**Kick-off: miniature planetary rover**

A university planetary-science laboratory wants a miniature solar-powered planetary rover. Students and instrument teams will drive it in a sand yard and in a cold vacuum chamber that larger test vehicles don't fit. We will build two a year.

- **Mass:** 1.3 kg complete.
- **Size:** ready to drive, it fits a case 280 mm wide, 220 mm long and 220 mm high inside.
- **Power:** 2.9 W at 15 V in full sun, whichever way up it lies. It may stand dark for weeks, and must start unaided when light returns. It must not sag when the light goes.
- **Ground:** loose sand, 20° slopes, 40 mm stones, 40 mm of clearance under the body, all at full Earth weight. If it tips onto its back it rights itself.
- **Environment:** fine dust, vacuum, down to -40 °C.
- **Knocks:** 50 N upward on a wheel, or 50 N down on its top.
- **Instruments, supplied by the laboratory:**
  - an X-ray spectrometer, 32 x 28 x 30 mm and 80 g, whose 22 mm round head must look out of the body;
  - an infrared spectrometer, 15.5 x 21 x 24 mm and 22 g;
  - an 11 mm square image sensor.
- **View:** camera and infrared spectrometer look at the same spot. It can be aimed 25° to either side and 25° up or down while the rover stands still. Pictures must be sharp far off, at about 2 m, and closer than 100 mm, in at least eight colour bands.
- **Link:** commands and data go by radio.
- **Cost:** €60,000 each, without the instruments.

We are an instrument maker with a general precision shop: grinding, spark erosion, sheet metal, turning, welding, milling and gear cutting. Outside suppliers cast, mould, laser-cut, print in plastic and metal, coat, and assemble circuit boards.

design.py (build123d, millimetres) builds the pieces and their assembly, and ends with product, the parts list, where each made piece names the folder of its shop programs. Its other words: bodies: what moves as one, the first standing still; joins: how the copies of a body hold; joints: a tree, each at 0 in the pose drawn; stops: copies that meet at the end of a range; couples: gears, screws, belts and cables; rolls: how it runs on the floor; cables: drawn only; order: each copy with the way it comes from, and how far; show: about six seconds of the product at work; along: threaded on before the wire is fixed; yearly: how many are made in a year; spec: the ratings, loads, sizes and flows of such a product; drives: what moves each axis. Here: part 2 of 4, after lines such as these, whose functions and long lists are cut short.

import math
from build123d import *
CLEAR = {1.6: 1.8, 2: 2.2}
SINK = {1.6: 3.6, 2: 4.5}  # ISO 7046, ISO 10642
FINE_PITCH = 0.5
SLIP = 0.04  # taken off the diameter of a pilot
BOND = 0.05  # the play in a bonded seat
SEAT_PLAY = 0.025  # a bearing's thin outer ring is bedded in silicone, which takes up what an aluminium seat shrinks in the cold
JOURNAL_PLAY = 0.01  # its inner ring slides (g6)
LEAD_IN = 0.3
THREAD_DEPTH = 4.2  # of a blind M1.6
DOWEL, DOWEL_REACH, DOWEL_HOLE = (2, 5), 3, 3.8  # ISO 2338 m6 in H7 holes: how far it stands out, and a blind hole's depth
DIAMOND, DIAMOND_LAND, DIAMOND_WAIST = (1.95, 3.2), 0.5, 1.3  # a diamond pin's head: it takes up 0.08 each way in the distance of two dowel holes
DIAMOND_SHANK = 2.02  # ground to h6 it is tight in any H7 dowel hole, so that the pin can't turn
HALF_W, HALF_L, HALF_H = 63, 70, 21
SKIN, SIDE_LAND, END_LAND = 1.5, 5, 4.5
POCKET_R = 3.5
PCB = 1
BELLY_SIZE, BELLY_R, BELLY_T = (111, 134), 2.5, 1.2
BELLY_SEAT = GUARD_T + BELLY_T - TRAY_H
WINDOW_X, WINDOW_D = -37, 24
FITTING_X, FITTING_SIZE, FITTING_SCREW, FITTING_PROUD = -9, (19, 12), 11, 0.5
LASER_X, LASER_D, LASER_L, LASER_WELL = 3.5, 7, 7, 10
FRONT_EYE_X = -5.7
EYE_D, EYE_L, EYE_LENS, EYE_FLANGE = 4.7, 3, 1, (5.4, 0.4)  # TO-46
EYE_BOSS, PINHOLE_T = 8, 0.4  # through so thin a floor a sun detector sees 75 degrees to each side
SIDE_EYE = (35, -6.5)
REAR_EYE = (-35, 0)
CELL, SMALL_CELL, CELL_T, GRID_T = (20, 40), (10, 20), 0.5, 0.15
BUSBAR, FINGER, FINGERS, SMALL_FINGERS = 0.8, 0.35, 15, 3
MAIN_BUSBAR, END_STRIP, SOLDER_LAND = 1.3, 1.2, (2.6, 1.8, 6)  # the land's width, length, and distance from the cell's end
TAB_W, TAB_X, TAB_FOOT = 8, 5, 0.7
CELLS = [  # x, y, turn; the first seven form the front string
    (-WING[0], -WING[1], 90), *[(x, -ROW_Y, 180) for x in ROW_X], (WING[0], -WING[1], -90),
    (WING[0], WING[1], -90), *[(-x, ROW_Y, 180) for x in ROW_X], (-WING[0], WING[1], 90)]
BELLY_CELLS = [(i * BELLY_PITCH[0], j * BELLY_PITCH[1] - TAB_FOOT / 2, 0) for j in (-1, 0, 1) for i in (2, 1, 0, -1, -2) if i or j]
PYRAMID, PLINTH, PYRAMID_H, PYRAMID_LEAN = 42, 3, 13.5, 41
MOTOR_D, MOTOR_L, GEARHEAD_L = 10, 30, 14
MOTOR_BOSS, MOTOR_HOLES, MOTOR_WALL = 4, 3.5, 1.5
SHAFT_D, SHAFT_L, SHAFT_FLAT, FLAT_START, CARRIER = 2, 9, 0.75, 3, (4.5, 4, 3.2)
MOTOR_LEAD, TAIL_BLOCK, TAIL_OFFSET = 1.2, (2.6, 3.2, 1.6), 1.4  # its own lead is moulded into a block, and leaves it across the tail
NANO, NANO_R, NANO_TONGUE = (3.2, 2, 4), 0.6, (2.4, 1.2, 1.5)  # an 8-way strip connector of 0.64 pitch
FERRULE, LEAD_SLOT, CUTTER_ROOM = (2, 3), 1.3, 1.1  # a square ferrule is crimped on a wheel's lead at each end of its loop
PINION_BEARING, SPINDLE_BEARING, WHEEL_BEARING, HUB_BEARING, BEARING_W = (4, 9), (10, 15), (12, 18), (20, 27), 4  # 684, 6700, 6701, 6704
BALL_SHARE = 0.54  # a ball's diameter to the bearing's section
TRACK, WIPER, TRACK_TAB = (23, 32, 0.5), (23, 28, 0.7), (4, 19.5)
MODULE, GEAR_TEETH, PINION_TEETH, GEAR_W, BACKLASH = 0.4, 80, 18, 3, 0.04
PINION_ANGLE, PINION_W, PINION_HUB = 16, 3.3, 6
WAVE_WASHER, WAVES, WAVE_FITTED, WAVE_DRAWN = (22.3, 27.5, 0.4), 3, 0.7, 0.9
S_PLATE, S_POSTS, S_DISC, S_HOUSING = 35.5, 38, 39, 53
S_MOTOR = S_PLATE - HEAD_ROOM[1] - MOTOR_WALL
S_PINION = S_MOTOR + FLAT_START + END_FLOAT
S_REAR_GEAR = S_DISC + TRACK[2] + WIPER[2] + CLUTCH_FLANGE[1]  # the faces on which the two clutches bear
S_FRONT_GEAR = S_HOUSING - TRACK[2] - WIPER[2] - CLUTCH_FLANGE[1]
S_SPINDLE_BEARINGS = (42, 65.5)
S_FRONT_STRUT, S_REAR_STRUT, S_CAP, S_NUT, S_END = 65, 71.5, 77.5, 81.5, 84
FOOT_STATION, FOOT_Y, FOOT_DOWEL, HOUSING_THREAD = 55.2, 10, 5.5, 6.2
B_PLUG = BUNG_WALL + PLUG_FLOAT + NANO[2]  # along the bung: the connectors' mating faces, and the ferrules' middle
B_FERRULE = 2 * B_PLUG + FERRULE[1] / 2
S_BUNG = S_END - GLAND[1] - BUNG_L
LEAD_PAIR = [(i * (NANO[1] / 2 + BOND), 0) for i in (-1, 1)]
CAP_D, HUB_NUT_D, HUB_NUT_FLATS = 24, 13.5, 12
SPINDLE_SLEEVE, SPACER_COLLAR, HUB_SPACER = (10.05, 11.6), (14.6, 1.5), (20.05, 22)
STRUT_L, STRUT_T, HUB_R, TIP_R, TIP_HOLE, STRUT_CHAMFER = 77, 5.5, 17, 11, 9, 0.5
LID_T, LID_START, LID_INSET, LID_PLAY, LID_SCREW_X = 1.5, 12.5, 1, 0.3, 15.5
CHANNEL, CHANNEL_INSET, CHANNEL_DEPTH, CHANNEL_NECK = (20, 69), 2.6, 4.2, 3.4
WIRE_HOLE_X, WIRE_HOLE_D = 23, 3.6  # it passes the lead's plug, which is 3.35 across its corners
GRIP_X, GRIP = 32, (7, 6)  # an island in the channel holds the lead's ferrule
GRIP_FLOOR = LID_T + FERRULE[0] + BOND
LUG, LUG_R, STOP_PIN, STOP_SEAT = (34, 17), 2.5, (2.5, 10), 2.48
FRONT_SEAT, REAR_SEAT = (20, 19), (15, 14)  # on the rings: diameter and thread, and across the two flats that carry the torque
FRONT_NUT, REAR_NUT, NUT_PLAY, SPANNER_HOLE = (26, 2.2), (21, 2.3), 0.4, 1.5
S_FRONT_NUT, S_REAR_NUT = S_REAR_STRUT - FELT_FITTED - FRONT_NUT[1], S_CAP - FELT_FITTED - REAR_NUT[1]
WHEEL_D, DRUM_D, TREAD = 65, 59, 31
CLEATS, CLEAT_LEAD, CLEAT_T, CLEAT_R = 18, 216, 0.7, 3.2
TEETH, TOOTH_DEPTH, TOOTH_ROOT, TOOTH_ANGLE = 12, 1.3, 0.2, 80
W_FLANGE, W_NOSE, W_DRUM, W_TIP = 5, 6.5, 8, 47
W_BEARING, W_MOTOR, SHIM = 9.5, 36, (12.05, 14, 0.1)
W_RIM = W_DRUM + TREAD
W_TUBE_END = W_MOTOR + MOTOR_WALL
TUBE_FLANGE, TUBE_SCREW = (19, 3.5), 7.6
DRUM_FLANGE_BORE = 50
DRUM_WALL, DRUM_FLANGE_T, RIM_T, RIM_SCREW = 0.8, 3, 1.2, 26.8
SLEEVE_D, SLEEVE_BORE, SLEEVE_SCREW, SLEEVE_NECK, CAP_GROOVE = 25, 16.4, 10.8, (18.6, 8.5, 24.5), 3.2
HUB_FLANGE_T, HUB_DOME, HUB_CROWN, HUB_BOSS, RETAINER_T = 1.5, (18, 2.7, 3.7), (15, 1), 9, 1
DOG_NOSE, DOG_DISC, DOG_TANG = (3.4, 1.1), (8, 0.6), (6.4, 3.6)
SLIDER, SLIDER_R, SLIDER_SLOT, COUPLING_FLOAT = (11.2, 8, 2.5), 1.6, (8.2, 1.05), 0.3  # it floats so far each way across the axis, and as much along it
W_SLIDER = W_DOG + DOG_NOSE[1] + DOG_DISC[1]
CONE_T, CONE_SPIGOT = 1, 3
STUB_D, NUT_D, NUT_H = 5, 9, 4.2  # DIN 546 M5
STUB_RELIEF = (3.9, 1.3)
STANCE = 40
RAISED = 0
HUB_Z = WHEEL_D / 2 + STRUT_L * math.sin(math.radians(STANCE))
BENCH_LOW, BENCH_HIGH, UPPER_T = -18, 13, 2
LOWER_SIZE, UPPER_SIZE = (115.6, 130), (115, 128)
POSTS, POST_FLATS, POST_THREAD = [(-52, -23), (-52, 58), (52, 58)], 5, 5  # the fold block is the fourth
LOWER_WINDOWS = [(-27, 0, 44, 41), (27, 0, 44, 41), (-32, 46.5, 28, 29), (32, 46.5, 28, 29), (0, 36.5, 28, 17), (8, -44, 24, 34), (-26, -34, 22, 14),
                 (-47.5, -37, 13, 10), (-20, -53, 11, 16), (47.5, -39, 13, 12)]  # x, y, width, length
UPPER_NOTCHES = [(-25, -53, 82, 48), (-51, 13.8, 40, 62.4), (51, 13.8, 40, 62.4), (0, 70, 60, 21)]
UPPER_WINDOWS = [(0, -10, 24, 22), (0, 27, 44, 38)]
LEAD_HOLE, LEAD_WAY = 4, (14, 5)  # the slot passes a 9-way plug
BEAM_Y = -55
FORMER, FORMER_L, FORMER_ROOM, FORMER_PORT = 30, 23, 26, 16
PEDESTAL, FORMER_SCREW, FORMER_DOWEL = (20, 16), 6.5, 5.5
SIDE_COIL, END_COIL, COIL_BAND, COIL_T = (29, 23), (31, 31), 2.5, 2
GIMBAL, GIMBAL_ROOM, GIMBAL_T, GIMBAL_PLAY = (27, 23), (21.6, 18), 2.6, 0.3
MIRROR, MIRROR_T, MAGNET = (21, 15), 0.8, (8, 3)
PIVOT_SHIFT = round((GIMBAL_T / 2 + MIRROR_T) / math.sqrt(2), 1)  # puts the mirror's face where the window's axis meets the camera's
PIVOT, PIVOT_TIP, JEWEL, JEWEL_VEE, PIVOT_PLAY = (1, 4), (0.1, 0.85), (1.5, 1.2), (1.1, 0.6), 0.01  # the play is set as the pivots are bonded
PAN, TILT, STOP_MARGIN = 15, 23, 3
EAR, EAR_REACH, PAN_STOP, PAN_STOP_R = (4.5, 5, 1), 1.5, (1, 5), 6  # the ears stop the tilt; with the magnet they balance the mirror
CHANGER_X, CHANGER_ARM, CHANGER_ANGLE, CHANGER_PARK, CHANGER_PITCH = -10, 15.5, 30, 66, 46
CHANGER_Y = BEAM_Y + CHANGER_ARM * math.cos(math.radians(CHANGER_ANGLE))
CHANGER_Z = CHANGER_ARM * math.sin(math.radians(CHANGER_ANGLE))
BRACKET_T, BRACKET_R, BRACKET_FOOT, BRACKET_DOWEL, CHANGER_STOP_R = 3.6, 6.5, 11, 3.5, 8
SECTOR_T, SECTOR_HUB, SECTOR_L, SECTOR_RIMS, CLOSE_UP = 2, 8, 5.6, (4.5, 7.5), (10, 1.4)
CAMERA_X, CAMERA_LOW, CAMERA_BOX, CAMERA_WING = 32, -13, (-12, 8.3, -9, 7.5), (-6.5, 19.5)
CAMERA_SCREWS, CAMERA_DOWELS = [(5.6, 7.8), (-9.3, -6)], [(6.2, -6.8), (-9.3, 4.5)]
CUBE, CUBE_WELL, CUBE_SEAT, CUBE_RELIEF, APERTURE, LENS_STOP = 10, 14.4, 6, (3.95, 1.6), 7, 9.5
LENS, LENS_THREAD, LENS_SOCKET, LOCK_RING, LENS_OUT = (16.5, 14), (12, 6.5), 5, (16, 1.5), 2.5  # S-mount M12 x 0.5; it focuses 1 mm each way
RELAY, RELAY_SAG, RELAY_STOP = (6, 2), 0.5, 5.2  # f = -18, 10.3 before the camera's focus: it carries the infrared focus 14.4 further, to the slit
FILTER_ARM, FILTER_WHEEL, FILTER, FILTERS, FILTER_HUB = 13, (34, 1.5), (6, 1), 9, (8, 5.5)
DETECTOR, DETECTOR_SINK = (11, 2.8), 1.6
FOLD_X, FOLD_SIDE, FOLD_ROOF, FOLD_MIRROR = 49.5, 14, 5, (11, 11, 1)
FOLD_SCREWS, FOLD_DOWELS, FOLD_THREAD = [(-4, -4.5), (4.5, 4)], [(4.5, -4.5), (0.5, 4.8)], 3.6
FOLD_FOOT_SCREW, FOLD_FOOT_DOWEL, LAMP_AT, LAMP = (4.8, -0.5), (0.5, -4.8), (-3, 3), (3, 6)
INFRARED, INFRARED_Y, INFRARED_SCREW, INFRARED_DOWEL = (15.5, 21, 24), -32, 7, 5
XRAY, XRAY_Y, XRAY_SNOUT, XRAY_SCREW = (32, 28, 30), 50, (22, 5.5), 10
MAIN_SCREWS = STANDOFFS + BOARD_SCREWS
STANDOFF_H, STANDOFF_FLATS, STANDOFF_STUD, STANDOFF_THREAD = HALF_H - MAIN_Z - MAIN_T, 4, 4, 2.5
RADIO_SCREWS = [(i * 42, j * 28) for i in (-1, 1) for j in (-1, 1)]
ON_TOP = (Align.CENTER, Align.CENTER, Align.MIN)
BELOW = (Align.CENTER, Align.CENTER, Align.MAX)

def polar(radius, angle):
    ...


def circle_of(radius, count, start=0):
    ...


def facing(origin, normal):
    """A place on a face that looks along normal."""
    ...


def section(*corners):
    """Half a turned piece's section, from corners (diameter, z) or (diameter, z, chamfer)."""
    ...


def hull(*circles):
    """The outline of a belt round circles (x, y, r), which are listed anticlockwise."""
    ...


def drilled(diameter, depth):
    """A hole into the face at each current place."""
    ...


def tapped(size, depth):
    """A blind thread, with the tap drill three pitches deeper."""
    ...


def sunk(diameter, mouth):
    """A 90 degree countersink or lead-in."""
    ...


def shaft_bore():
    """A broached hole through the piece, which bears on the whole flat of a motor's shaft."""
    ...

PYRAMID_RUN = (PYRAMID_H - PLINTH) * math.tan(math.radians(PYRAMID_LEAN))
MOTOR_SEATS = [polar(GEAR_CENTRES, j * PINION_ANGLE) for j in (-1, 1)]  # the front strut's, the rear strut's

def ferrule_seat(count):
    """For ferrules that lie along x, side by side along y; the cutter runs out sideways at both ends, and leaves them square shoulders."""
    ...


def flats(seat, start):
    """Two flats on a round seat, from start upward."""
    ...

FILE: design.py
def make_hub_cap():
    """Its sleeve clamps the spindle's bearings; z = 0 is the cap's underside."""
    (bore, sleeve), top, foot = SPINDLE_SLEEVE, S_NUT - S_CAP, S_SPINDLE_BEARINGS[1] + BEARING_W - S_CAP
    with BuildPart() as cap:
        revolve(section((bore, foot, 0.2), (sleeve, foot), (sleeve, 0), (CAP_D, 0, LEAD_IN), (CAP_D, top - 0.6, 0.6),
                        (HUB_NUT_D + 3, top - 0.6), (HUB_NUT_D + 3, top), (bore, top)), Axis.Z)
    return cap.part


def make_hub_nut():
    """M10 x 0.5, with two flats for a spanner."""
    bore, top = SPINDLE_BEARING[0], S_END - S_NUT
    with BuildPart() as nut:
        revolve(section((bore, 0), (HUB_NUT_D, 0), (HUB_NUT_D, top, LEAD_IN), (bore, top)), Axis.Z)
        Box(HUB_NUT_D, HUB_NUT_FLATS, top, align=ON_TOP, mode=Mode.INTERSECT)
    return nut.part


# ================================================================ strut
TUBE_SCREWS = circle_of(TUBE_SCREW, 3)
LID_SCREWS = [(STRUT_L + x, y) for x, y in TUBE_SCREWS] + [(LID_SCREW_X, 0)]


def strut_outline(inset, start=None, end=None, corner=2):
    """The strut's taper drawn in by inset, and cut off square at start and end."""
    taper = hull((0, 0, HUB_R - inset), (STRUT_L, 0, TIP_R - inset))
    if start is None:
        return taper
    with BuildSketch() as sketch:
        add(taper)
        with Locations((start, 0)):
            Rectangle((end or 2 * STRUT_L) - start, 2 * HUB_R, align=(Align.MIN, Align.CENTER), mode=Mode.INTERSECT)
        fillet([v for v in sketch.vertices() if any(abs(v.X - x) < 0.01 for x in (start, end or start))], corner)
    return sketch.sketch


def strut(outline):
    """A hollow strut along +x; z = 0 is the face toward the body."""
    with BuildPart() as link:
        extrude(outline, amount=STRUT_T)
        chamfer(link.edges().group_by(Axis.Z)[-1], STRUT_CHAMFER)
        extrude(strut_outline(LID_INSET, LID_START), amount=LID_T, mode=Mode.SUBTRACT)
        with BuildSketch():
            add(strut_outline(CHANNEL_INSET, *CHANNEL))
            with Locations((GRIP_X, 0)):
                RectangleRounded(*GRIP, 1, mode=Mode.SUBTRACT)
        extrude(amount=CHANNEL_DEPTH, mode=Mode.SUBTRACT)
        with BuildSketch():
            with Locations((GRIP_X, 0)):
                add(ferrule_seat(1))
                Rectangle(GRIP[0], LEAD_SLOT)
        extrude(amount=GRIP_FLOOR, mode=Mode.SUBTRACT)
        with Locations(((CHANNEL[1] + STRUT_L) / 2 - 1, 0)):
            Box(STRUT_L - CHANNEL[1], CHANNEL_NECK, CHANNEL_DEPTH, align=ON_TOP, mode=Mode.SUBTRACT)
        with Locations((STRUT_L, 0, STRUT_T)):
            drilled(TIP_HOLE, STRUT_T)
            drilled(TUBE_FLANGE[0], STRUT_T - W_FLANGE)
            with Locations(*TUBE_SCREWS):
                drilled(CLEAR[1.6], STRUT_T)
        with Locations((LID_SCREW_X, 0)):
            Hole(1.6 / 2)
        with Locations((WIRE_HOLE_X, 0)):
            Hole(WIRE_HOLE_D / 2)
    return link.part


def strut_seat(seat, nut, inner, floor):
    """The flatted bore from the face at inner, and the recess in which the nut clamps the strut."""
    diameter, across = seat
    with BuildSketch(Plane.XY.offset(inner)) as bore:
        Circle((diameter + SLIP - JOURNAL_PLAY) / 2)
        Rectangle(2 * diameter, across + SLIP - JOURNAL_PLAY, mode=Mode.INTERSECT)
        fillet([v for v in bore.vertices() if abs(v.Y) > 1], 1.6)
    with BuildPart() as room:
        extrude(bore.sketch, amount=STRUT_T - inner)
        with Locations((0, 0, floor)):
            Cylinder((nut[0] + NUT_PLAY) / 2, STRUT_T - floor, align=ON_TOP)
    return room.part


def make_front_strut():
    boss = S_FRONT_STRUT - HALF_W
    with BuildPart() as link:
        add(strut(strut_outline(0)))
        Cylinder(HUB_SPACER[1] / 2, boss, align=BELOW)  # bears on the inner ring
        add(strut_seat(FRONT_SEAT, FRONT_NUT, -boss, S_FRONT_NUT - S_FRONT_STRUT), mode=Mode.SUBTRACT)
    return link.part


def make_rear_strut():
    """Its two lugs carry the pins that keep the wheels of one side apart."""
    with BuildSketch() as outline:
        add(strut_outline(0))
        with Locations((LUG[0], 0)):
            SlotCenterToCenter(2 * LUG[1], 2 * LUG_R, rotation=90)
        fillet([v for v in outline.vertices() if abs(abs(v.X - LUG[0]) - LUG_R) < 0.01 and abs(v.Y) < LUG[1] - 1], 1.6)
    with BuildPart() as link:
        add(strut(outline.sketch))
        add(strut_seat(REAR_SEAT, REAR_NUT, 0, S_REAR_NUT - S_REAR_STRUT), mode=Mode.SUBTRACT)
        with Locations((LUG[0], -LUG[1]), LUG):
            Hole(STOP_SEAT / 2)
    return link.part


def make_strut_lid():
    with BuildPart() as lid:
        extrude(strut_outline(LID_INSET + LID_PLAY, LID_START + LID_PLAY), amount=LID_T)
        with Locations((STRUT_L, 0)):
            Hole(TIP_HOLE / 2)
        with Locations(*[facing((x, y, 0), (0, 0, -1)) for x, y in LID_SCREWS]):
            drilled(CLEAR[1.6], LID_T)
            sunk(CLEAR[1.6], SINK[1.6])
    return lid.part


# ================================================================ wheel
MOTOR_SCREWS = [(0, -MOTOR_HOLES), (0, MOTOR_HOLES)]
SLEEVE_SCREWS = circle_of(SLEEVE_SCREW, 3, 60)
RIM_SCREWS = circle_of(RIM_SCREW, 4, 45)
DRUM_BORE = DRUM_D - 2 * DRUM_WALL


def make_motor_tube():
    """The wheel's axle, with the gearmotor inside; z = 0 bears on the strut."""
    flange, seat = TUBE_FLANGE[0] - SLIP, WHEEL_BEARING[0] - JOURNAL_PLAY
    shoulder, floor, end = W_BEARING - SHIM[2] - W_FLANGE, W_MOTOR - W_FLANGE, W_TUBE_END - W_FLANGE
    with BuildPart() as tube:
        revolve(section((MOTOR_D, 0, LEAD_IN), (flange, 0, 0.2), (flange, TUBE_FLANGE[1]), (seat + 1.4, TUBE_FLANGE[1]), (seat + 1.4, shoulder),
                        (seat, shoulder), (seat, end, LEAD_IN), (MOTOR_BOSS + 0.2, end), (MOTOR_BOSS + 0.2, floor), (MOTOR_D, floor)), Axis.Z)
        with Locations(*[(x, y, TUBE_FLANGE[1]) for x, y in TUBE_SCREWS]):
            drilled(1.6, TUBE_FLANGE[1])
        with Locations(*[(x, y, end) for x, y in MOTOR_SCREWS]):
            drilled(CLEAR[1.6], MOTOR_WALL)
    return tube.part


def make_retainer():
    with BuildPart() as washer:
        Cylinder(WHEEL_BEARING[0] / 2 + 0.8, RETAINER_T, align=ON_TOP)
        Hole(SHAFT_D / 2 + 0.5)
        with Locations(*MOTOR_SCREWS):
            Hole(CLEAR[1.6] / 2)
    return washer.part


def make_inner_cap():
    """Closes the drum and carries it on its bearing sleeve; z = 0 is its nose."""
    edge, rim, near, end = (w - W_NOSE for w in (W_DRUM, W_DRUM + DRUM_FLANGE_T, W_BEARING, W_TUBE_END))
    seat, spigot, recess, back = WHEEL_BEARING[1] + SEAT_PLAY, DRUM_FLANGE_BORE - SLIP, TUBE_FLANGE[0] + 0.8, rim + RIM_T
    with BuildPart() as cap:
        revolve(section((recess, 0), (2 * TIP_R, 0), (spigot - 0.6, edge), (spigot, edge + 0.3), (spigot, rim), (DRUM_BORE - 0.4, rim),
                        (DRUM_BORE - 0.4, back), (SLEEVE_D - SLIP, back), (SLEEVE_D - SLIP, end, LEAD_IN), (seat, end, LEAD_IN),
                        (seat, end - BEARING_W), (SLEEVE_BORE, end - BEARING_W), (SLEEVE_BORE, near + BEARING_W), (seat, near + BEARING_W),
                        (seat, near), (recess, near - 0.5)), Axis.Z)
        neck, start, stop = SLEEVE_NECK
        revolve(section((neck, start), (SLEEVE_D, start), (SLEEVE_D, stop), (neck, stop)), Axis.Z, mode=Mode.SUBTRACT)
        with BuildSketch(Plane.XY.offset(back)):  # lightens the web
            Circle(DRUM_FLANGE_BORE / 2 - 1)
            Circle(SLEEVE_D / 2 + 0.5, mode=Mode.SUBTRACT)
        extrude(amount=-CAP_GROOVE, mode=Mode.SUBTRACT)
        with Locations(*[(x, y, back) for x, y in RIM_SCREWS]):
            drilled(CLEAR[1.6], RIM_T)
        with Locations(*[(x, y, end) for x, y in SLEEVE_SCREWS]):
            tapped(1.6, THREAD_DEPTH)
    return cap.part


def saw_teeth():
    """Corners (diameter, z) along a cleat's edge."""
    pitch, root = TREAD / TEETH, WHEEL_D - 2 * TOOTH_DEPTH
    flank = TOOTH_ROOT / 2 + TOOTH_DEPTH * math.tan(math.radians(TOOTH_ANGLE / 2))
    tooth = (root, TOOTH_ROOT / 2), (WHEEL_D, flank), (WHEEL_D, pitch - flank), (root, pitch - TOOTH_ROOT / 2)
    return [(root, 0), *[(d, k * pitch + z) for k in range(TEETH) for d, z in tooth], (root, TREAD)]


CLEAT_TIP = WHEEL_D / 2 + 0.1  # the flanks run out beyond the turned diameter
CREST_ANGLE = math.degrees(CLEAT_T / WHEEL_D)
FOOT_ANGLE = CREST_ANGLE + math.degrees(math.acos(((DRUM_D / 2 + CLEAT_R) ** 2 + CLEAT_TIP ** 2 - CLEAT_R ** 2) / (CLEAT_TIP * (DRUM_D + 2 * CLEAT_R))))


def drum(hand):
    """A thin shell with helical, saw-toothed cleats, whose hollow flanks run into it; hand 1 winds to the right. z = 0 is its inner end."""
    root, step = DRUM_D / 2, 360 / CLEATS
    with BuildSketch() as outline:
        with BuildLine():
            for way in (k * step for k in range(CLEATS)):
                RadiusArc(polar(root, way - FOOT_ANGLE), polar(CLEAT_TIP, way - CREST_ANGLE), CLEAT_R)
                Line(polar(CLEAT_TIP, way - CREST_ANGLE), polar(CLEAT_TIP, way + CREST_ANGLE))
                RadiusArc(polar(CLEAT_TIP, way + CREST_ANGLE), polar(root, way + FOOT_ANGLE), CLEAT_R)
                RadiusArc(polar(root, way + FOOT_ANGLE), polar(root, way + step - FOOT_ANGLE), -root)
        make_face()
    with BuildPart() as shell:
        add(Solid.extrude_linear_with_rotation(outline.face(), (0, 0, 0), (0, 0, TREAD), hand * 360 * TREAD / CLEAT_LEAD))
        revolve(section((DRUM_FLANGE_BORE, 0), *saw_teeth(), (DRUM_BORE, TREAD), (DRUM_BORE, DRUM_FLANGE_T),
                        (DRUM_FLANGE_BORE, DRUM_FLANGE_T, LEAD_IN)).rotate(Axis.Z, -hand * 4), Axis.Z, mode=Mode.INTERSECT)
        with Locations(*[(x, y, DRUM_FLANGE_T) for x, y in RIM_SCREWS]):
            drilled(1.6, DRUM_FLANGE_T)
    return shell.part


def make_right_hand_drum():
    return drum(1)


def make_left_hand_drum():
    return drum(-1)


def make_cone():
    """z = 0 bears on the drum's outer end."""
    tip, spigot, hole = W_TIP - W_RIM, DRUM_BORE - 0.1, STUB_D + 0.1
    with BuildPart() as cone:
        revolve(section((hole, tip), (hole, tip - CONE_T), (HUB_BOSS + 1, tip - CONE_T), (spigot - 1.8, -0.1), (spigot - 1.8, -CONE_SPIGOT),
                        (spigot, -CONE_SPIGOT, LEAD_IN), (spigot, 0), (DRUM_D, 0), (DRUM_D, 0.4), (NUT_D, tip)), Axis.Z)
    return cone.part


def make_drive_dog():
    """With the slider and the hub's pocket it makes an Oldham coupling, so that the gearhead gets no thrust and no side load. It floats on the shaft's flat."""
    (nose, neck), (disc, thick) = DOG_NOSE, DOG_DISC
    top, end = neck + thick, neck + thick + SLIDER[2]
    with BuildPart() as dog:
        revolve(section((0, 0), (nose, 0), (nose, neck), (disc, neck), (disc, top), (DOG_TANG[0], top), (DOG_TANG[0], end), (0, end)), Axis.Z)
        flats(DOG_TANG, top)
        extrude(shaft_bore(), amount=end, mode=Mode.SUBTRACT)
    return dog.part


def make_drive_slider():
    """Slides along x on the dog, and along y in the hub."""
    with BuildPart() as slider:
        with BuildSketch():
            RectangleRounded(*SLIDER[:2], SLIDER_R)
            RectangleRounded(SLIDER_SLOT[0], DOG_TANG[1] + SLIP, SLIDER_SLOT[1], mode=Mode.SUBTRACT)
        extrude(amount=SLIDER[2])
    return slider.part


HUB_POCKET = W_SLIDER + SLIDER[2] + COUPLING_FLOAT - W_TUBE_END
HUB_HOLE = (SHAFT_D + 2 * COUPLING_FLOAT, W_MOTOR + SHAFT_L + COUPLING_FLOAT - W_TUBE_END)


def make_drive_hub():
    """Takes the coupling's torque to the sleeve, and carries the cone on an M5 stub; z = 0 bears on the sleeve. It nowhere touches the motor's shaft."""
    (dome, room, roof), crown, top = HUB_DOME, HUB_CROWN[0], HUB_POCKET + HUB_CROWN[1]
    seat, end, skirt = W_TIP - CONE_T - W_TUBE_END, W_TIP + NUT_H - 0.4 - W_TUBE_END, SLEEVE_D + 2
    relief, start = STUB_RELIEF[0], seat + STUB_RELIEF[1]
    with BuildPart() as hub:
        revolve(section((dome - 1.6, 0), (SLEEVE_D, 0), (SLEEVE_D, -1, LEAD_IN), (skirt, -1), (skirt, HUB_FLANGE_T, LEAD_IN), (dome, HUB_FLANGE_T),
                        (dome, roof, LEAD_IN), (crown, roof), (crown, top, LEAD_IN), (HUB_BOSS, top), (HUB_BOSS, seat), (relief, seat), (relief, start),
                        (STUB_D, start), (STUB_D, end, 0.5), (0, end), (0, HUB_HOLE[1]), HUB_HOLE, (HUB_HOLE[0], room), (dome - 1.6, room)), Axis.Z)
        with BuildSketch():
            RectangleRounded(SLIDER[0] + SLIP, SLIDER[1] + 2 * COUPLING_FLOAT, SLIDER_R)
        extrude(amount=HUB_POCKET, mode=Mode.SUBTRACT)
        with Locations(*[(x, y, HUB_FLANGE_T) for x, y in SLEEVE_SCREWS]):
            drilled(CLEAR[1.6], HUB_FLANGE_T)
    return hub.part


# ================================================================ optical bench
FILTER_AT = (CAMERA_X, BEAM_Y + FILTER_ARM)
BRACKET_X = CHANGER_X - MOTOR_WALL + BRACKET_T / 2
GIMBAL_X, GIMBAL_Y = WINDOW_X - PIVOT_SHIFT, BEAM_Y + PIVOT_SHIFT
FORMER_SCREWS, FORMER_DOWELS = [(i * FORMER_SCREW, 0) for i in (-1, 1)], [(0, j * FORMER_DOWEL) for j in (-1, 1)]
INFRARED_SCREWS, INFRARED_DOWELS = [(0, j * INFRARED_SCREW) for j in (-1, 1)], [(i * INFRARED_DOWEL, 0) for i in (-1, 1)]


def about(x, y, points):
    return [(x + u, y + v) for u, v in points]


FOOT_SCREWS, FOOT_DOWELS = ([(i * FOOT_STATION, j * y) for i in (-1, 1) for j in (-1, 1)] for y in (FOOT_Y, FOOT_DOWEL))
OPTICS_SCREWS = about(GIMBAL_X, GIMBAL_Y, FORMER_SCREWS) + [(BRACKET_X, CHANGER_Y)] + about(FOLD_X, BEAM_Y, [FOLD_FOOT_SCREW])
LOWER_DOWELS = FOOT_DOWELS + about(GIMBAL_X, GIMBAL_Y, FORMER_DOWELS) + [(BRACKET_X, CHANGER_Y + j * BRACKET_DOWEL) for j in (-1, 1)] \
    + about(FOLD_X, BEAM_Y, [FOLD_FOOT_DOWEL])
XRAY_SCREWS = [(i * XRAY_SCREW, XRAY_Y) for i in (-1, 1)]
HANGER_SCREWS = about(FOLD_X, BEAM_Y, FOLD_SCREWS) + about(FOLD_X, INFRARED_Y, INFRARED_SCREWS) + about(CAMERA_X, BEAM_Y, CAMERA_SCREWS)
UPPER_DOWELS = about(FOLD_X, BEAM_Y, FOLD_DOWELS) + about(FOLD_X, INFRARED_Y, INFRARED_DOWELS) + about(CAMERA_X, BEAM_Y, CAMERA_DOWELS)
LOWER_ROUND, LOWER_DIAMOND = LOWER_DOWELS[::2], LOWER_DOWELS[1::2]  # a round dowel places each unit, and a diamond pin clocks it
UPPER_ROUND, UPPER_DIAMOND = UPPER_DOWELS[::2], UPPER_DOWELS[1::2]
ACCESS_HOLES = [(-x, y) for x, y in FOOT_SCREWS + OPTICS_SCREWS + XRAY_SCREWS]  # in the radio board, for a screwdriver
LAMP_HOLE = (FOLD_X + LAMP_AT[0], BEAM_Y + LAMP_AT[1])


def make_lower_bench():
    """z = 0 is the face on which the optics stand."""
    thick = BENCH_LOW + HALF_H
    with BuildPart() as plate:
        with BuildSketch():
            RectangleRounded(*LOWER_SIZE, POCKET_R)
            for x, y, *size in LOWER_WINDOWS:
                with Locations((x, y)):
                    RectangleRounded(*size, POCKET_R, mode=Mode.SUBTRACT)
        extrude(amount=-thick)
        with BuildSketch():
            with Locations((CAMERA_X, BEAM_Y)):
                RectangleRounded(DETECTOR[0] + 0.2, DETECTOR[0] + 0.2, 1.6)
        extrude(amount=-DETECTOR_SINK, mode=Mode.SUBTRACT)
        with Locations(FILTER_AT):
            drilled(FILTER_HUB[0] + 2, thick)
        with Locations(*RADIO_SCREWS):
            drilled(2, thick)
        with Locations(*LOWER_DOWELS):
            drilled(DOWEL[0], thick)
        for size, places in ((1.6, FOOT_SCREWS + OPTICS_SCREWS), (2, POSTS + XRAY_SCREWS)):
            with Locations(*[facing((x, y, -thick), (0, 0, -1)) for x, y in places]):
                drilled(CLEAR[size], thick)
                sunk(CLEAR[size], SINK[size])
    return plate.part

def make_upper_bench():
    with BuildPart() as plate:
        with BuildSketch() as outline:
            Rectangle(*UPPER_SIZE)
            for x, y, *size in UPPER_NOTCHES + UPPER_WINDOWS:
                with Locations((x, y)):
                    Rectangle(*size, mode=Mode.SUBTRACT)
            fillet(outline.vertices(), 2.2)
            with Locations((FILTER_AT[0] / 2, FILTER_AT[1])):  # open to the side, for the filter motor's lead
                SlotCenterToCenter(FILTER_AT[0], MOTOR_D + 1, mode=Mode.SUBTRACT)
        extrude(amount=UPPER_T)
        with Locations(LAMP_HOLE):
            Hole(LEAD_HOLE / 2)
        with Locations(*UPPER_DOWELS):
            Hole(DOWEL[0] / 2)
        with Locations(*POSTS):
            Hole(CLEAR[2] / 2)
        with Locations(*HANGER_SCREWS):
            Hole(CLEAR[1.6] / 2)
        with Locations(*MAIN_SCREWS):
            Hole(2 / 2)
    return plate.part


def make_bench_post():
    """A hexagon, so that it can be held against the driver."""
    length = BENCH_HIGH - BENCH_LOW
    with BuildPart() as post:
        with BuildSketch():
            RegularPolygon(POST_FLATS / 2, 6, major_radius=False)
        extrude(amount=length)
        with Locations((0, 0, length), facing((0, 0, 0), (0, 0, -1))):
            tapped(2, POST_THREAD)
    return post.part


PAN_STOP_ANGLE = PAN + STOP_MARGIN + math.degrees(math.asin((GIMBAL_T + PAN_STOP[0]) / 2 / PAN_STOP_R))
PAN_STOPS = [polar(PAN_STOP_R, 45 + PAN_STOP_ANGLE), polar(PAN_STOP_R, 225 - PAN_STOP_ANGLE)]  # behind the ring


def make_coil_former():
    """A square tube along y on a pedestal, about the gimbal's centre; two pins in its roof stop the pan."""
    with BuildPart() as former:
        Box(FORMER, FORMER_L, FORMER)
        with BuildSketch(Plane.XY.offset(BENCH_LOW)):
            RectangleRounded(*PEDESTAL, 2)
        extrude(amount=-BENCH_LOW - FORMER / 2)
        with BuildSketch(Plane.XZ):
            RectangleRounded(FORMER_ROOM, FORMER_ROOM, POCKET_R)
        extrude(amount=FORMER, both=True, mode=Mode.SUBTRACT)
        with Locations(facing((FORMER / 2, -PIVOT_SHIFT, 0), (1, 0, 0))):
            drilled(FORMER_PORT, FORMER / 2)
        Hole((PIVOT[0] + BOND) / 2)
        with Locations(*[(x, y, FORMER / 2) for x, y in PAN_STOPS]):
            drilled(PAN_STOP[0] + BOND, FORMER / 2)
        for diameter, places in ((1.6, FORMER_SCREWS), (DOWEL[0], FORMER_DOWELS)):
            with Locations(*[facing((x, y, BENCH_LOW), (0, 0, -1)) for x, y in places]):
                drilled(diameter, -BENCH_LOW)
    return former.part


GIMBAL_PAD = FORMER_ROOM / 2 - GIMBAL_PLAY
HOLDER_END = GIMBAL_ROOM[0] / 2 - GIMBAL_PLAY
EAR_X = HOLDER_END + EAR_REACH - EAR[0] / 2
EAR_DROP = (GIMBAL_T / 2 + polar(EAR[1] / 2, TILT + STOP_MARGIN)[1]) / math.cos(math.radians(TILT + STOP_MARGIN))


def make_gimbal_ring():
    """Pans on two jewels about its y, and carries the mirror's pivots on its x."""
    with BuildPart() as ring:
        with BuildSketch():
            add(hull(*[(i * (GIMBAL[0] / 2 - 7), j * (GIMBAL[1] / 2 - 7), 7) for i, j in ((1, -1), (1, 1))], (0, GIMBAL_PAD - 7, 7),
                     *[(i * (GIMBAL[0] / 2 - 7), j * (GIMBAL[1] / 2 - 7), 7) for i, j in ((-1, 1), (-1, -1))], (0, 7 - GIMBAL_PAD, 7)))
            RectangleRounded(*GIMBAL_ROOM, 5, mode=Mode.SUBTRACT)
        extrude(amount=GIMBAL_T / 2, both=True)
        with Locations(*[facing((0, j * GIMBAL_PAD, 0), (0, j, 0)) for j in (-1, 1)]):
            drilled(JEWEL[0] + BOND, JEWEL[1])
        with Locations(*[facing((i * GIMBAL[0] / 2, 0, 0), (i, 0, 0)) for i in (-1, 1)]):
            drilled(PIVOT[0] + BOND, GIMBAL[0] / 2)
    return ring.part


def make_mirror_holder():
    """Its two ears reach behind the ring."""
    with BuildSketch() as outline:
        SlotOverall(2 * HOLDER_END, MIRROR[1])
    with BuildSketch() as ears:
        with Locations((-EAR_X, 0), (EAR_X, 0)):
            Rectangle(*EAR[:2])
    with BuildPart() as holder:
        extrude(outline.sketch, amount=GIMBAL_T / 2, both=True)
        extrude(outline.sketch & ears.sketch, amount=EAR_DROP, dir=(0, 0, -1))
        extrude(Plane.XY.offset(-EAR_DROP) * ears.sketch, amount=-EAR[2])
        Hole(MAGNET[0] / 2 + BOND)
        with Locations(*[facing((i * HOLDER_END, 0, 0), (i, 0, 0)) for i in (-1, 1)]):
            drilled(JEWEL[0] + BOND, JEWEL[1])
    return holder.part


# a stop pin meets the sector's straight edge this far from a lens
CHANGER_STOP_ANGLE = math.degrees(math.acos((SECTOR_RIMS[0] - SECTOR_RIMS[1]) / CHANGER_ARM) - math.acos((SECTOR_RIMS[0] + STOP_PIN[0] / 2) / CHANGER_STOP_R))
CHANGER_STOPS = [polar(CHANGER_STOP_R, way - CHANGER_ANGLE) for way in (-CHANGER_PARK - CHANGER_PITCH - CHANGER_STOP_ANGLE, CHANGER_PITCH + CHANGER_STOP_ANGLE)]


def make_changer_bracket():
    """About the motor's axis; z = 0 is the face on which the motor's screws bear. Its lugs carry the sector's two stop pins."""
    foot = BENCH_LOW - CHANGER_Z
    with BuildPart() as bracket:
        with BuildSketch() as outline:
            add(hull((0, 0, BRACKET_R), *[(x, y, LUG_R) for x, y in CHANGER_STOPS[::-1]]))
            Rectangle(BRACKET_FOOT, -foot, align=(Align.CENTER, Align.MAX))
            fillet([v for v in outline.vertices() if abs(abs(v.X) - BRACKET_FOOT / 2) < 0.01 and foot + 1 < v.Y < 0], 4)
        extrude(amount=-BRACKET_T)
        drilled(MOTOR_BOSS, BRACKET_T)
        with Locations((0, 0, -MOTOR_WALL)):
            drilled(MOTOR_D + 0.2, BRACKET_T)
        with Locations(*MOTOR_SCREWS):
            drilled(CLEAR[1.6], BRACKET_T)
        with Locations(*CHANGER_STOPS):
            drilled(STOP_SEAT, BRACKET_T)
        with Locations(facing((0, foot, -BRACKET_T / 2), (0, -1, 0))):
            tapped(1.6, THREAD_DEPTH)
        with Locations(*[facing((i * BRACKET_DOWEL, foot, -BRACKET_T / 2), (0, -1, 0)) for i in (-1, 1)]):
            drilled(DOWEL[0], DOWEL_HOLE)
    return bracket.part


SECTOR_LENSES = [polar(CHANGER_ARM, j * CHANGER_PITCH / 2 + 180) for j in (-1, 1)]
SECTOR_SCREW = (SECTOR_L - SECTOR_T) / 2


def make_lens_sector():
    """Swings either close-up lens into the beam; z = 0 is the end of its hub."""
    with BuildPart() as sector:
        extrude(Plane.XY.offset(SECTOR_L) * hull((0, 0, SECTOR_RIMS[0]), *[(x, y, SECTOR_RIMS[1]) for x, y in SECTOR_LENSES]), amount=-SECTOR_T)
        Cylinder(SECTOR_HUB / 2, SECTOR_L, align=ON_TOP)
        extrude(shaft_bore(), amount=SECTOR_L, mode=Mode.SUBTRACT)
        with Locations(*[facing((x, y, SECTOR_L - SECTOR_T), (0, 0, -1)) for x, y in SECTOR_LENSES]):
            drilled(CLOSE_UP[0] + 2 * BOND, CLOSE_UP[1])
            drilled(CLOSE_UP[0] - 1, SECTOR_T)
        with Locations(facing((SECTOR_HUB / 2, 0, SECTOR_SCREW), (1, 0, 0))):
            drilled(1.6, SECTOR_HUB / 2)
    return sector.part


def make_camera_body():
    """About the beam splitter's centre: the lens enters from -x, infrared leaves by +x, visible light downward."""
    x0, x1, y0, y1 = CAMERA_BOX
    with BuildPart() as body:
        with BuildSketch(Plane.XY.offset(CAMERA_LOW)) as outline:
            Polygon((x0, y0), (x1, y0), (x1, CAMERA_WING[1]), CAMERA_WING, (CAMERA_WING[0], y1), (x0, y1), align=None)
            fillet(outline.vertices().sort_by_distance((CAMERA_WING[0], y1, 0))[0], 4.5)
        extrude(amount=BENCH_HIGH - CAMERA_LOW)
        with Locations((0, 0, BENCH_HIGH)):
            drilled(CUBE_WELL, BENCH_HIGH + CUBE / 2 - CUBE_SEAT)
            drilled(APERTURE, BENCH_HIGH - CAMERA_LOW)
            with Locations(*CAMERA_SCREWS):
                tapped(1.6, THREAD_DEPTH)
            with Locations(*CAMERA_DOWELS):
                drilled(DOWEL[0], DOWEL_HOLE)
        with BuildSketch(Plane.XY.offset(-CUBE / 2)):  # a square seat clocks the cube
            Rectangle(CUBE + BOND, CUBE + BOND)
            with GridLocations(2 * CUBE_RELIEF[0], 2 * CUBE_RELIEF[0], 2, 2):
                Circle(CUBE_RELIEF[1])
        extrude(amount=CUBE_SEAT, mode=Mode.SUBTRACT)
        with Locations((0, FILTER_ARM, BENCH_HIGH)):
            drilled(MOTOR_D + 0.2, BENCH_HIGH - CAMERA_LOW - MOTOR_WALL)
            Hole(MOTOR_BOSS / 2)
            with Locations(*MOTOR_SCREWS):
                Hole(CLEAR[1.6] / 2)
        with Locations(facing((x0, 0, 0), (-1, 0, 0))):
            drilled(LENS_THREAD[0], LENS_SOCKET)
            drilled(LENS_THREAD[0] - FINE_PITCH, LENS_SOCKET + 3 * FINE_PITCH)
            drilled(LENS_STOP, -x0)
        with Locations(facing((x1, 0, 0), (1, 0, 0))):
            drilled(RELAY[0] + BOND, RELAY[1])
            drilled(RELAY_STOP, x1)
    return body.part


FILTER_SCREW = (FILTER_HUB[1] + FILTER_WHEEL[1]) / 2


def make_filter_wheel():
    """z = 0 is the face toward the motor."""
    disc, thick = FILTER_WHEEL
    with BuildPart() as wheel:
        revolve(section((0, 0), (disc, 0), (disc, thick), (FILTER_HUB[0], thick), (*FILTER_HUB, LEAD_IN), (0, FILTER_HUB[1])), Axis.Z)
        extrude(shaft_bore(), amount=FILTER_HUB[1], mode=Mode.SUBTRACT)
        with Locations(*[facing((x, y, 0), (0, 0, -1)) for x, y in circle_of(FILTER_ARM, FILTERS, 180)]):
            drilled(FILTER[0] + 2 * BOND, FILTER[1])
            drilled(FILTER[0] - 1, thick)
        with Locations(facing((FILTER_HUB[0] / 2, 0, FILTER_SCREW), (1, 0, 0))):
            drilled(1.6, FILTER_HUB[0] / 2)
    return wheel.part


def make_fold_block():
    """About the fold mirror's centre. It is doweled to both benches, and so keeps the camera over its detector.
    The lamp in its roof lights the spectrometer's slit for calibration, and nothing outside."""
    half, back = FOLD_SIDE / 2, FOLD_MIRROR[2] * math.sqrt(2)
    with BuildPart() as block:
        with Locations((0, 0, BENCH_HIGH)):
            Box(FOLD_SIDE, FOLD_SIDE, FOLD_ROOF, align=BELOW)
        with BuildSketch(Plane.XY.offset(BENCH_LOW)):
            Polygon((back - half + 1, -half), (half, -half), (half, half - back - 1), (half - 1, half - back - 1), (back - half + 1, 1 - half), align=None)
        extrude(amount=BENCH_HIGH - BENCH_LOW)
        with Locations(*[(x, y, BENCH_HIGH) for x, y in FOLD_SCREWS]):
            tapped(1.6, FOLD_THREAD)
        with Locations(facing((*FOLD_FOOT_SCREW, BENCH_LOW), (0, 0, -1))):
            tapped(1.6, THREAD_DEPTH)
        with Locations(*[(x, y, BENCH_HIGH) for x, y in FOLD_DOWELS], facing((*FOLD_FOOT_DOWEL, BENCH_LOW), (0, 0, -1))):
            drilled(DOWEL[0], DOWEL_HOLE)
        with Locations(LAMP_AT):
            Hole(LAMP[0] / 2 + BOND)
    return block.part


# ================================================================ bought parts
def make_screw(head, size, length):
    """head: "pan", "cap", "sunk" or "set"."""
    across, high = {"pan": (2 * size, 0.8 * size), "cap": (1.9 * size, size), "sunk": ({1.6: 3, 2: 4.5}.get(size), 0)}.get(head, (size, 0))
    top = {"pan": [(size, 0), (across, 0), (across, 0.45 * high), (0.62 * across, high)], "cap": [(size, 0), (across, 0), (across, high, 0.1 * size)]}.get(head, [(size, 0)])
    if head == "sunk":  # the cone would reach the top at the countersink's diameter
        top = [(size, (size - SINK[size]) / 2), *[(across, (across - SINK[size]) / 2)] * (across < SINK[size]), (across, 0)]
    with BuildPart() as screw:
        revolve(section((0, -length), (size, -length, 0.12 * size), *top, (0, high)), Axis.Z)
        with BuildSketch(Plane.XY.offset(high)):
            if head in ("pan", "sunk"):
                Rectangle(size, size / 4)
                Rectangle(size / 4, size)
            else:
                RegularPolygon(size * (0.45 if head == "cap" else 0.27), 6)
        extrude(amount=-size * 0.4, mode=Mode.SUBTRACT)
    return screw.part


def make_ring(bore, outside, length):
    with BuildPart() as ring:
        Cylinder(outside / 2, length, align=ON_TOP)
        if bore:
            Hole(bore / 2)
    return ring.part


def make_pin(diameter, length):
    with BuildPart() as pin:
        revolve(section((0, 0), (diameter, 0, diameter / 10), (diameter, length, diameter / 10), (0, length)), Axis.Z)
    return pin.part


def make_diamond_pin():
    """Its head begins at z = 0, with the two lands on y; it is pressed in with its relieved x toward the round dowel."""
    (head, high), shank, length = DIAMOND, DIAMOND_SHANK, DOWEL[1]
    flank = [(DIAMOND_LAND / 2, -head / 2), (DIAMOND_WAIST / 2, 0), (DIAMOND_LAND / 2, head / 2)]
    with BuildPart() as pin:
        revolve(section((0, 0), (head, 0, LEAD_IN), (head, high), (shank, high), (shank, length, LEAD_IN), (0, length)), Axis.Z)
        with BuildSketch():
            for i in (-1, 1):
                Polygon(*[(i * x, i * y) for x, y in [(shank, -head / 2), (shank, head / 2), *flank[::-1]]], align=None)
        extrude(amount=high, mode=Mode.SUBTRACT)
    return pin.part


def make_nut(size, across, height):
    with BuildPart() as nut:
        with BuildSketch():
            RegularPolygon(across / 2, 6, major_radius=False)
            Circle(size / 2, mode=Mode.SUBTRACT)
        extrude(amount=height)
    return nut.part


def make_wave_washer():
    """It is drawn higher than it sits, into its two keyed washers."""
    bore, outside, thick = WAVE_WASHER
    with BuildPart() as washer:
        for slope in range(2 * WAVES):
            for way in ((slope + k / 6) * 180 / WAVES for k in range(7)):
                z = thick / 2 + (WAVE_DRAWN - thick) * math.sin(math.radians(WAVES * way / 2)) ** 2
                with BuildSketch(Plane((*polar((bore + outside) / 4, way), z), (*polar(1, way), 0), (*polar(1, way + 90), 0))):
                    Rectangle((outside - bore) / 2, thick)
            loft()
    return washer.part


def make_snap_ring(bore, outside, thick, gap):
    with BuildPart() as ring:
        add(make_ring(bore, outside, thick))
        Box(outside, gap, thick, align=(Align.MIN, Align.CENTER, Align.MIN), mode=Mode.SUBTRACT)
    return ring.part


def nano(tongue):
    """Half of a leg's connector, whose mating face is z = 0; the tongue's one cut corner keys it."""
    with BuildPart() as half:
        with BuildSketch():
            RectangleRounded(*NANO[:2], NANO_R)
        extrude(amount=NANO[2] if tongue == Mode.ADD else -NANO[2])
        with BuildSketch() as key:
            Rectangle(*NANO_TONGUE[:2])
            chamfer(key.vertices().sort_by_distance((*NANO[:2], 0))[0], 0.4)
        extrude(amount=-NANO_TONGUE[2], mode=tongue)
    return half.part


def make_leg_socket():
    return nano(Mode.SUBTRACT)


def make_leg_plug():
    return nano(Mode.ADD)


def make_ferrule():
    """About its middle."""
    with BuildPart() as ferrule:
        with BuildSketch():
            RectangleRounded(FERRULE[0], FERRULE[0], 0.3)
            Circle(MOTOR_LEAD / 2, mode=Mode.SUBTRACT)
        extrude(amount=FERRULE[1] / 2, both=True)
    return ferrule.part


def make_pivot():
    """Its tip is z = 0."""
    (diameter, length), (tip, cone) = PIVOT, PIVOT_TIP
    with BuildPart() as pivot:
        revolve(section((0, 0), (tip, 0), (diameter, cone), (diameter, length, 0.1), (0, length)), Axis.Z)
    return pivot.part


def make_jewel():
    """Its mouth is z = 0."""
    (diameter, length), (mouth, depth) = JEWEL, JEWEL_VEE
    with BuildPart() as jewel:
        revolve(section((0, -length), (diameter, -length, 0.1), (diameter, 0), (mouth, 0), (PIVOT_TIP[0], -depth), (0, -depth)), Axis.Z)
    return jewel.part


def make_relay_lens():
    """Its hollow face is at z = 0."""
    diameter, edge = RELAY
    radius = (diameter ** 2 / 4 + RELAY_SAG ** 2) / (2 * RELAY_SAG)
    with BuildPart() as lens:
        Cylinder(diameter / 2, edge, align=ON_TOP)
        with Locations((0, 0, RELAY_SAG - radius + 0.01)):
            Sphere(radius - 0.01, mode=Mode.SUBTRACT)
    return lens.part


def make_lead_bush(hole, length, slit=0):
    """Lines a hole for a lead; z = 0 bears on the wall. A slit one is sprung over the lead once its plug is through."""
    bore, shank, flange = hole - 0.7, hole - BOND, hole + 1
    with BuildPart() as bush:
        revolve(section((bore, -length), (shank, -length, 0.15), (shank, 0), (flange, 0), (flange, 0.4), (bore, 0.4)), Axis.Z)
        if slit:
            Box(slit, flange, 4 * length, align=(Align.CENTER, Align.MIN, Align.CENTER), mode=Mode.SUBTRACT)
    return bush.part


def make_standoff():
    """Holds the main board down, and bears the deck under the pyramid when the rover lies on its back."""
    with BuildPart() as standoff:
        with BuildSketch():
            RegularPolygon(STANDOFF_FLATS / 2, 6, major_radius=False)
        extrude(amount=STANDOFF_H)
        revolve(section((0, -STANDOFF_STUD), (2, -STANDOFF_STUD, 0.2), (2, 0), (0, 0)), Axis.Z)
        with Locations((0, 0, STANDOFF_H)):
            drilled(2, STANDOFF_THREAD)
    return standoff.part


def make_block(width, length, height):
    with BuildPart() as block:
        Box(width, length, height, align=ON_TOP)
    return block.part


def make_inner_race(bore, outside, width=BEARING_W):
    land = bore + 0.32 * (outside - bore)
    with BuildPart() as race:
        revolve(section((bore, 0, 0.2), (land, 0), (land, width), (bore, width, 0.2)), Axis.Z)
        with Locations((0, 0, width / 2)):
            Torus((bore + outside) / 4, BALL_SHARE * (outside - bore) / 4 + 0.03, mode=Mode.SUBTRACT)
    return race.part


def make_outer_race(bore, outside, width=BEARING_W):
    """With the balls as one ring, which runs in the inner race's groove, and the shields."""
    inner, land = bore + 0.32 * (outside - bore) + 0.06, outside - 0.32 * (outside - bore)
    with BuildPart() as race:
        revolve(section((inner, 0.3), (land, 0.3), (land, 0), (outside, 0, 0.2), (outside, width, 0.2), (land, width),
                        (land, width - 0.3), (inner, width - 0.3)), Axis.Z)
        with Locations((0, 0, width / 2)):
            Torus((bore + outside) / 4, BALL_SHARE * (outside - bore) / 4)
    return race.part


def make_gearmotor():
    """Its face is z = 0. Its flying lead (three phases, three Hall signals and their supply) leaves the block on its tail toward -x; there is no plug at this end."""
    case, boss, bore = MOTOR_D - 0.03, MOTOR_BOSS - JOURNAL_PLAY, SHAFT_D + 0.02
    with BuildPart() as motor:
        revolve(section((0, -MOTOR_L), (case, -MOTOR_L, 0.3), (case, -GEARHEAD_L - 0.3), (case - 0.4, -GEARHEAD_L), (case, -GEARHEAD_L + 0.3),
                        (case, 0, 0.3), (boss, 0), (boss, 1, 0.2), (bore, 1), (bore, 0.02 - CARRIER[2]),
                        (CARRIER[0] + 0.1, 0.02 - CARRIER[2]), (CARRIER[0] + 0.1, -CARRIER[1]), (0, -CARRIER[1])), Axis.Z)
        with Locations(*MOTOR_SCREWS):
            drilled(1.6, 3.5)
        with BuildSketch(Plane.XY.offset(-MOTOR_L)):
            with Locations((TAIL_OFFSET, 0)):
                RectangleRounded(*TAIL_BLOCK[:2], NANO_R, align=(Align.MIN, Align.CENTER))
        extrude(amount=-TAIL_BLOCK[2])
    return motor.part


def make_motor_shaft():
    """With the last stage's planet carrier, which keeps it in the gearhead."""
    (carrier, back, front), diameter = CARRIER, SHAFT_D - 0.02
    with BuildPart() as shaft:
        revolve(section((0, -back), (carrier, -back), (carrier, -front), (diameter, -front), (diameter, SHAFT_L, 0.2), (0, SHAFT_L)), Axis.Z)
        with Locations((SHAFT_FLAT, 0, FLAT_START)):
            Box(1, SHAFT_D, SHAFT_L, align=(Align.MIN, Align.CENTER, Align.MIN), mode=Mode.SUBTRACT)
    return shaft.part


def make_track(size, tab):
    """A potentiometer's film track, with its solder tab on +y."""
    bore, outside, thick = size
    with BuildPart() as track:
        with BuildSketch():
            Circle(outside / 2)
            Rectangle(*tab, align=(Align.CENTER, Align.MIN))
            Circle(bore / 2, mode=Mode.SUBTRACT)
        extrude(amount=thick)
    return track.part


def make_wheel_nut():
    with BuildPart() as nut:
        revolve(section((STUB_D, 0), (NUT_D, 0), (NUT_D, NUT_H, 0.4), (STUB_D, NUT_H)), Axis.Z)
        with Locations((0, 0, NUT_H)):
            Box(NUT_D, 2, 1.5, align=BELOW, mode=Mode.SUBTRACT)
    return nut.part


def make_solar_cell():
    """With the tab of its back contact at +y."""
    with BuildPart() as cell:
        Box(*CELL, CELL_T, align=ON_TOP)
        with Locations((-TAB_X, CELL[1] / 2, 0)):
            Box(TAB_W, TAB_FOOT, GRID_T, align=(Align.CENTER, Align.MIN, Align.MIN))
    return cell.part


def make_contact_grid(size, pitches, tab, tab_x=0, foot=GRID_T, land=None):
    """A cell's front contact: busbars and fingers, and a strip at +y whose tab reaches down to the back, with a foot if it goes on a pad.
    A power cell has one wider busbar, with a solder land."""
    width, length = size
    with BuildPart() as grid:
        with BuildSketch(Plane.XY.offset(CELL_T)):
            Rectangle(width, length)
            Rectangle(width - 2 * BUSBAR, length - BUSBAR, mode=Mode.SUBTRACT)
            with GridLocations(width / pitches[0], length / pitches[1], max(pitches[0] - 1, 1), max(pitches[1] - 1, 1)):
                Rectangle(*((width, FINGER) if pitches[0] == 1 else (FINGER, length)))
            with Locations((0, length / 2)):
                Rectangle(width, END_STRIP, align=(Align.CENTER, Align.MAX))
            if land:
                with Locations((-width / 2, 0)):
                    Rectangle(MAIN_BUSBAR, length, align=(Align.MIN, Align.CENTER))
                with Locations((-width / 2, length / 2 - land[2])):
                    Rectangle(*land[:2], align=(Align.MIN, Align.CENTER))
        extrude(amount=GRID_T)
        with Locations((tab_x, length / 2, 0)):
            Box(tab, GRID_T, CELL_T + GRID_T, align=(Align.CENTER, Align.MIN, Align.MIN))
            Box(tab, foot, GRID_T, align=(Align.CENTER, Align.MIN, Align.MIN))
    return grid.part


def make_eye():
    """A photodiode in a TO-46 can; z = 0 is the top of its diffusing dome."""
    with BuildPart() as eye:
        with Locations((0, 0, -EYE_LENS)):
            Cylinder(EYE_D / 2, EYE_L, align=BELOW)
        with Locations((0, 0, -EYE_LENS - EYE_L)):
            Cylinder(EYE_FLANGE[0] / 2, EYE_FLANGE[1], align=ON_TOP)
        with Locations((0, 0, -2.5)):
            Sphere(2.5, arc_size1=37, align=None)
            Cylinder(2, 1.6, align=ON_TOP)
    return eye.part


def make_laser():
    """z = 0 is its mouth."""
    with BuildPart() as laser:
        revolve(section((0, -LASER_L), (LASER_D, -LASER_L), (LASER_D, 0, 0.5), (4, 0), (3, -1), (0, -1)), Axis.Z)
    return laser.part


def make_coil(width, length):
    with BuildPart() as coil:
        with BuildSketch():
            RectangleRounded(width, length, 1.5 + COIL_BAND)
            RectangleRounded(width - 2 * COIL_BAND, length - 2 * COIL_BAND, 1.5, mode=Mode.SUBTRACT)
        extrude(amount=COIL_T)
    return coil.part


def make_mirror():
    with BuildPart() as glass:
        with BuildSketch():
            Ellipse(MIRROR[0] / 2, MIRROR[1] / 2)
        extrude(amount=MIRROR_T)
    return glass.part


def make_lens():
    """z = 0 is its shoulder, which stands clear of the lock ring."""
    with BuildPart() as lens:
        revolve(section((0, -LENS_THREAD[1]), (LENS_THREAD[0], -LENS_THREAD[1], 0.4), (LENS_THREAD[0], 0), (LENS[0], 0), (*LENS, 0.2),
                        (15, LENS[1]), (15, LENS[1] - 1.5), (0, LENS[1] - 0.5)), Axis.Z)
    return lens.part


def make_detector():
    with BuildPart() as detector:
        with BuildSketch():
            RectangleRounded(DETECTOR[0], DETECTOR[0], 1.6)
        extrude(amount=DETECTOR[1])
        with Locations((0, 0, DETECTOR[1])):
            Box(5, 5, 0.3, align=BELOW, mode=Mode.SUBTRACT)
    return detector.part


def make_infrared():
    """Hangs from z = 0; its slit looks toward -y, and its lead leaves toward -x."""
    with BuildPart() as unit:
        Box(*INFRARED, align=BELOW)
        fillet(unit.edges().filter_by(Axis.Z), 1.5)
        with Locations(*INFRARED_SCREWS):
            drilled(1.6, 4.5)
        with Locations(*INFRARED_DOWELS):
            drilled(DOWEL[0], DOWEL_HOLE)
        with Locations(facing((0, -INFRARED[1] / 2, -BENCH_HIGH), (0, -1, 0))):
            drilled(5, 1.5)
    return unit.part


def make_xray():
    """Stands on z = 0; its sensor head looks toward +y."""
    with BuildPart() as unit:
        Box(*XRAY, align=ON_TOP)
        fillet(unit.edges().filter_by(Axis.Y), 2)
        with Locations(facing((0, XRAY[1] / 2 + XRAY_SNOUT[1], XRAY[2] / 2), (0, 1, 0))):
            Cylinder(XRAY_SNOUT[0] / 2, XRAY_SNOUT[1], align=BELOW)
            drilled(XRAY_SNOUT[0] - 4, 2)
        with Locations(*[facing((i * XRAY_SCREW, 0, 0), (0, 0, -1)) for i in (-1, 1)]):
            drilled(2, 4.5)
    return unit.part


# ================================================================ places
BODY = Pos(0, 0, HUB_Z)
FLIP = Rot(180, 0, 0)
up = lambda z: Pos(0, 0, z)
turn = lambda angle: Rot(0, 0, angle)
spots = lambda base, points, z=0: [base * Pos(x, y, z) for x, y in points]

SIDES = [BODY * Location(Plane((0, 0, 0), (0, 1, 0), (way, 0, 0))) for way in (-1, 1)]  # x to the rear, z outward
WALLS = [side * up(HALF_W) for side in SIDES]
FRONT = BODY * Location(Plane((0, -HALF_L, 0), (1, 0, 0), (0, -1, 0)))
REAR = turn(180) * FRONT
DECK, TRAY = BODY * up(HALF_H), BODY * up(-HALF_H - PCB)
TOP = DECK * up(PCB)
LOWER, UPPER = BODY * up(BENCH_LOW), BODY * up(BENCH_HIGH)
FITTING = FRONT * Pos(FITTING_X, 0, -SKIN)
BELLY = TRAY * up(BELLY_SEAT) * Rot(0, 180, 0)
CELL_PLACES = [face * Pos(x, y) * turn(angle) for face, cells in ((TOP, CELLS), (BELLY * up(BELLY_T), BELLY_CELLS)) for x, y, angle in cells]
SLOPES = [TOP * turn(90 * k) * Pos((PYRAMID - PYRAMID_RUN) / 2, 0, (PLINTH + PYRAMID_H) / 2) * Rot(0, 90 - PYRAMID_LEAN, 180) for k in range(4)]
EYES = [*[wall * Pos(*SIDE_EYE, -PINHOLE_T) for wall in WALLS], REAR * Pos(*REAR_EYE, -PINHOLE_T),
        BELLY * up(BELLY_T + EYE_LENS), FITTING * Pos(FRONT_EYE_X, 0, SKIN + FITTING_PROUD + EYE_LENS)]
BUNGS = [side * up(S_BUNG) for side in SIDES]
LEG_PLUGS = [place * turn(90) for bung in BUNGS for place in spots(bung, LEAD_PAIR, B_PLUG)]

LEG_NAMES = ["front left", "rear left", "front right", "rear right"]
LEG_ANGLES = [180 - STANCE, STANCE, 180 + RAISED, -STANCE]
RINGS = [SIDES[k // 2] * turn(angle) for k, angle in enumerate(LEG_ANGLES)]
LEGS = [ring * up((S_FRONT_STRUT, S_REAR_STRUT)[k % 2]) for k, ring in enumerate(RINGS)]
AXLES = [leg * Pos(STRUT_L, 0) for leg in LEGS]
FERRULES = [*[plug * up(B_FERRULE - B_PLUG) for plug in LEG_PLUGS], *[leg * Pos(GRIP_X, 0, GRIP_FLOOR - FERRULE[0] / 2) * Rot(0, 90, 0) for leg in LEGS]]
CLUTCHES = [ring * up(S_REAR_GEAR) if k % 2 else ring * up(S_FRONT_GEAR) * FLIP for k, ring in enumerate(RINGS)]


def mesh_turn(k):
    """How far leg k's pinion is turned, so that its teeth lie in the ring's gaps."""
    way = (-PINION_ANGLE, PINION_ANGLE)[k % 2]
    return way + ((way - LEG_ANGLES[k]) * GEAR_TEETH / 360 - 0.5) % 1 * 360 / PINION_TEETH


PINION_AXES = [SIDES[k // 2] * Pos(*MOTOR_SEATS[k % 2], S_MOTOR) for k in range(4)]
SHOULDER_MOTORS = [axis * turn((90, -90)[k % 2]) for k, axis in enumerate(PINION_AXES)]
PINION_SHAFTS = [axis * turn(mesh_turn(k)) for k, axis in enumerate(PINION_AXES)]
PINIONS = [shaft * up(S_PINION - S_MOTOR) for shaft in PINION_SHAFTS]
WHEEL_MOTORS = [axle * up(W_MOTOR) for axle in AXLES]
TRACKS = [SIDES[k // 2] * up(S_DISC if k % 2 else S_HOUSING - TRACK[2]) * turn(0 if k // 2 else 180) for k in range(4)]

GIMBAL_AT = BODY * Pos(GIMBAL_X, GIMBAL_Y)
MIRROR_AT = GIMBAL_AT * Location(Plane((0, 0, 0), (1, 1, 0), (1, -1, 0)))
SIDE_COILS = [GIMBAL_AT * Rot(0, way, 0) * up(FORMER / 2) for way in (90, -90, 0, 180)]
END_COILS = [GIMBAL_AT * Rot(way, 0, 0) * up(FORMER_L / 2) for way in (-90, 90)]
JEWELS = [*[GIMBAL_AT * way * up(GIMBAL_PAD) for way in (up(0), FLIP)], *[MIRROR_AT * Rot(0, way, 0) * up(HOLDER_END) for way in (-90, 90)]]
PIVOTS = [jewel * up(PIVOT_PLAY - JEWEL_VEE[1]) for jewel in JEWELS]
CHANGER_MOTOR = BODY * Location(Plane((CHANGER_X, CHANGER_Y, CHANGER_Z), (0, -1, 0), (-1, 0, 0)))
CHANGER_SHAFT = CHANGER_MOTOR * turn(180 - CHANGER_ANGLE - CHANGER_PARK - CHANGER_PITCH / 2)
SECTOR = CHANGER_SHAFT * up(SHAFT_L - SECTOR_L - 0.2)
BRACKET = CHANGER_MOTOR * up(MOTOR_WALL)
CAMERA, FOLD = BODY * Pos(CAMERA_X, BEAM_Y), BODY * Pos(FOLD_X, BEAM_Y)
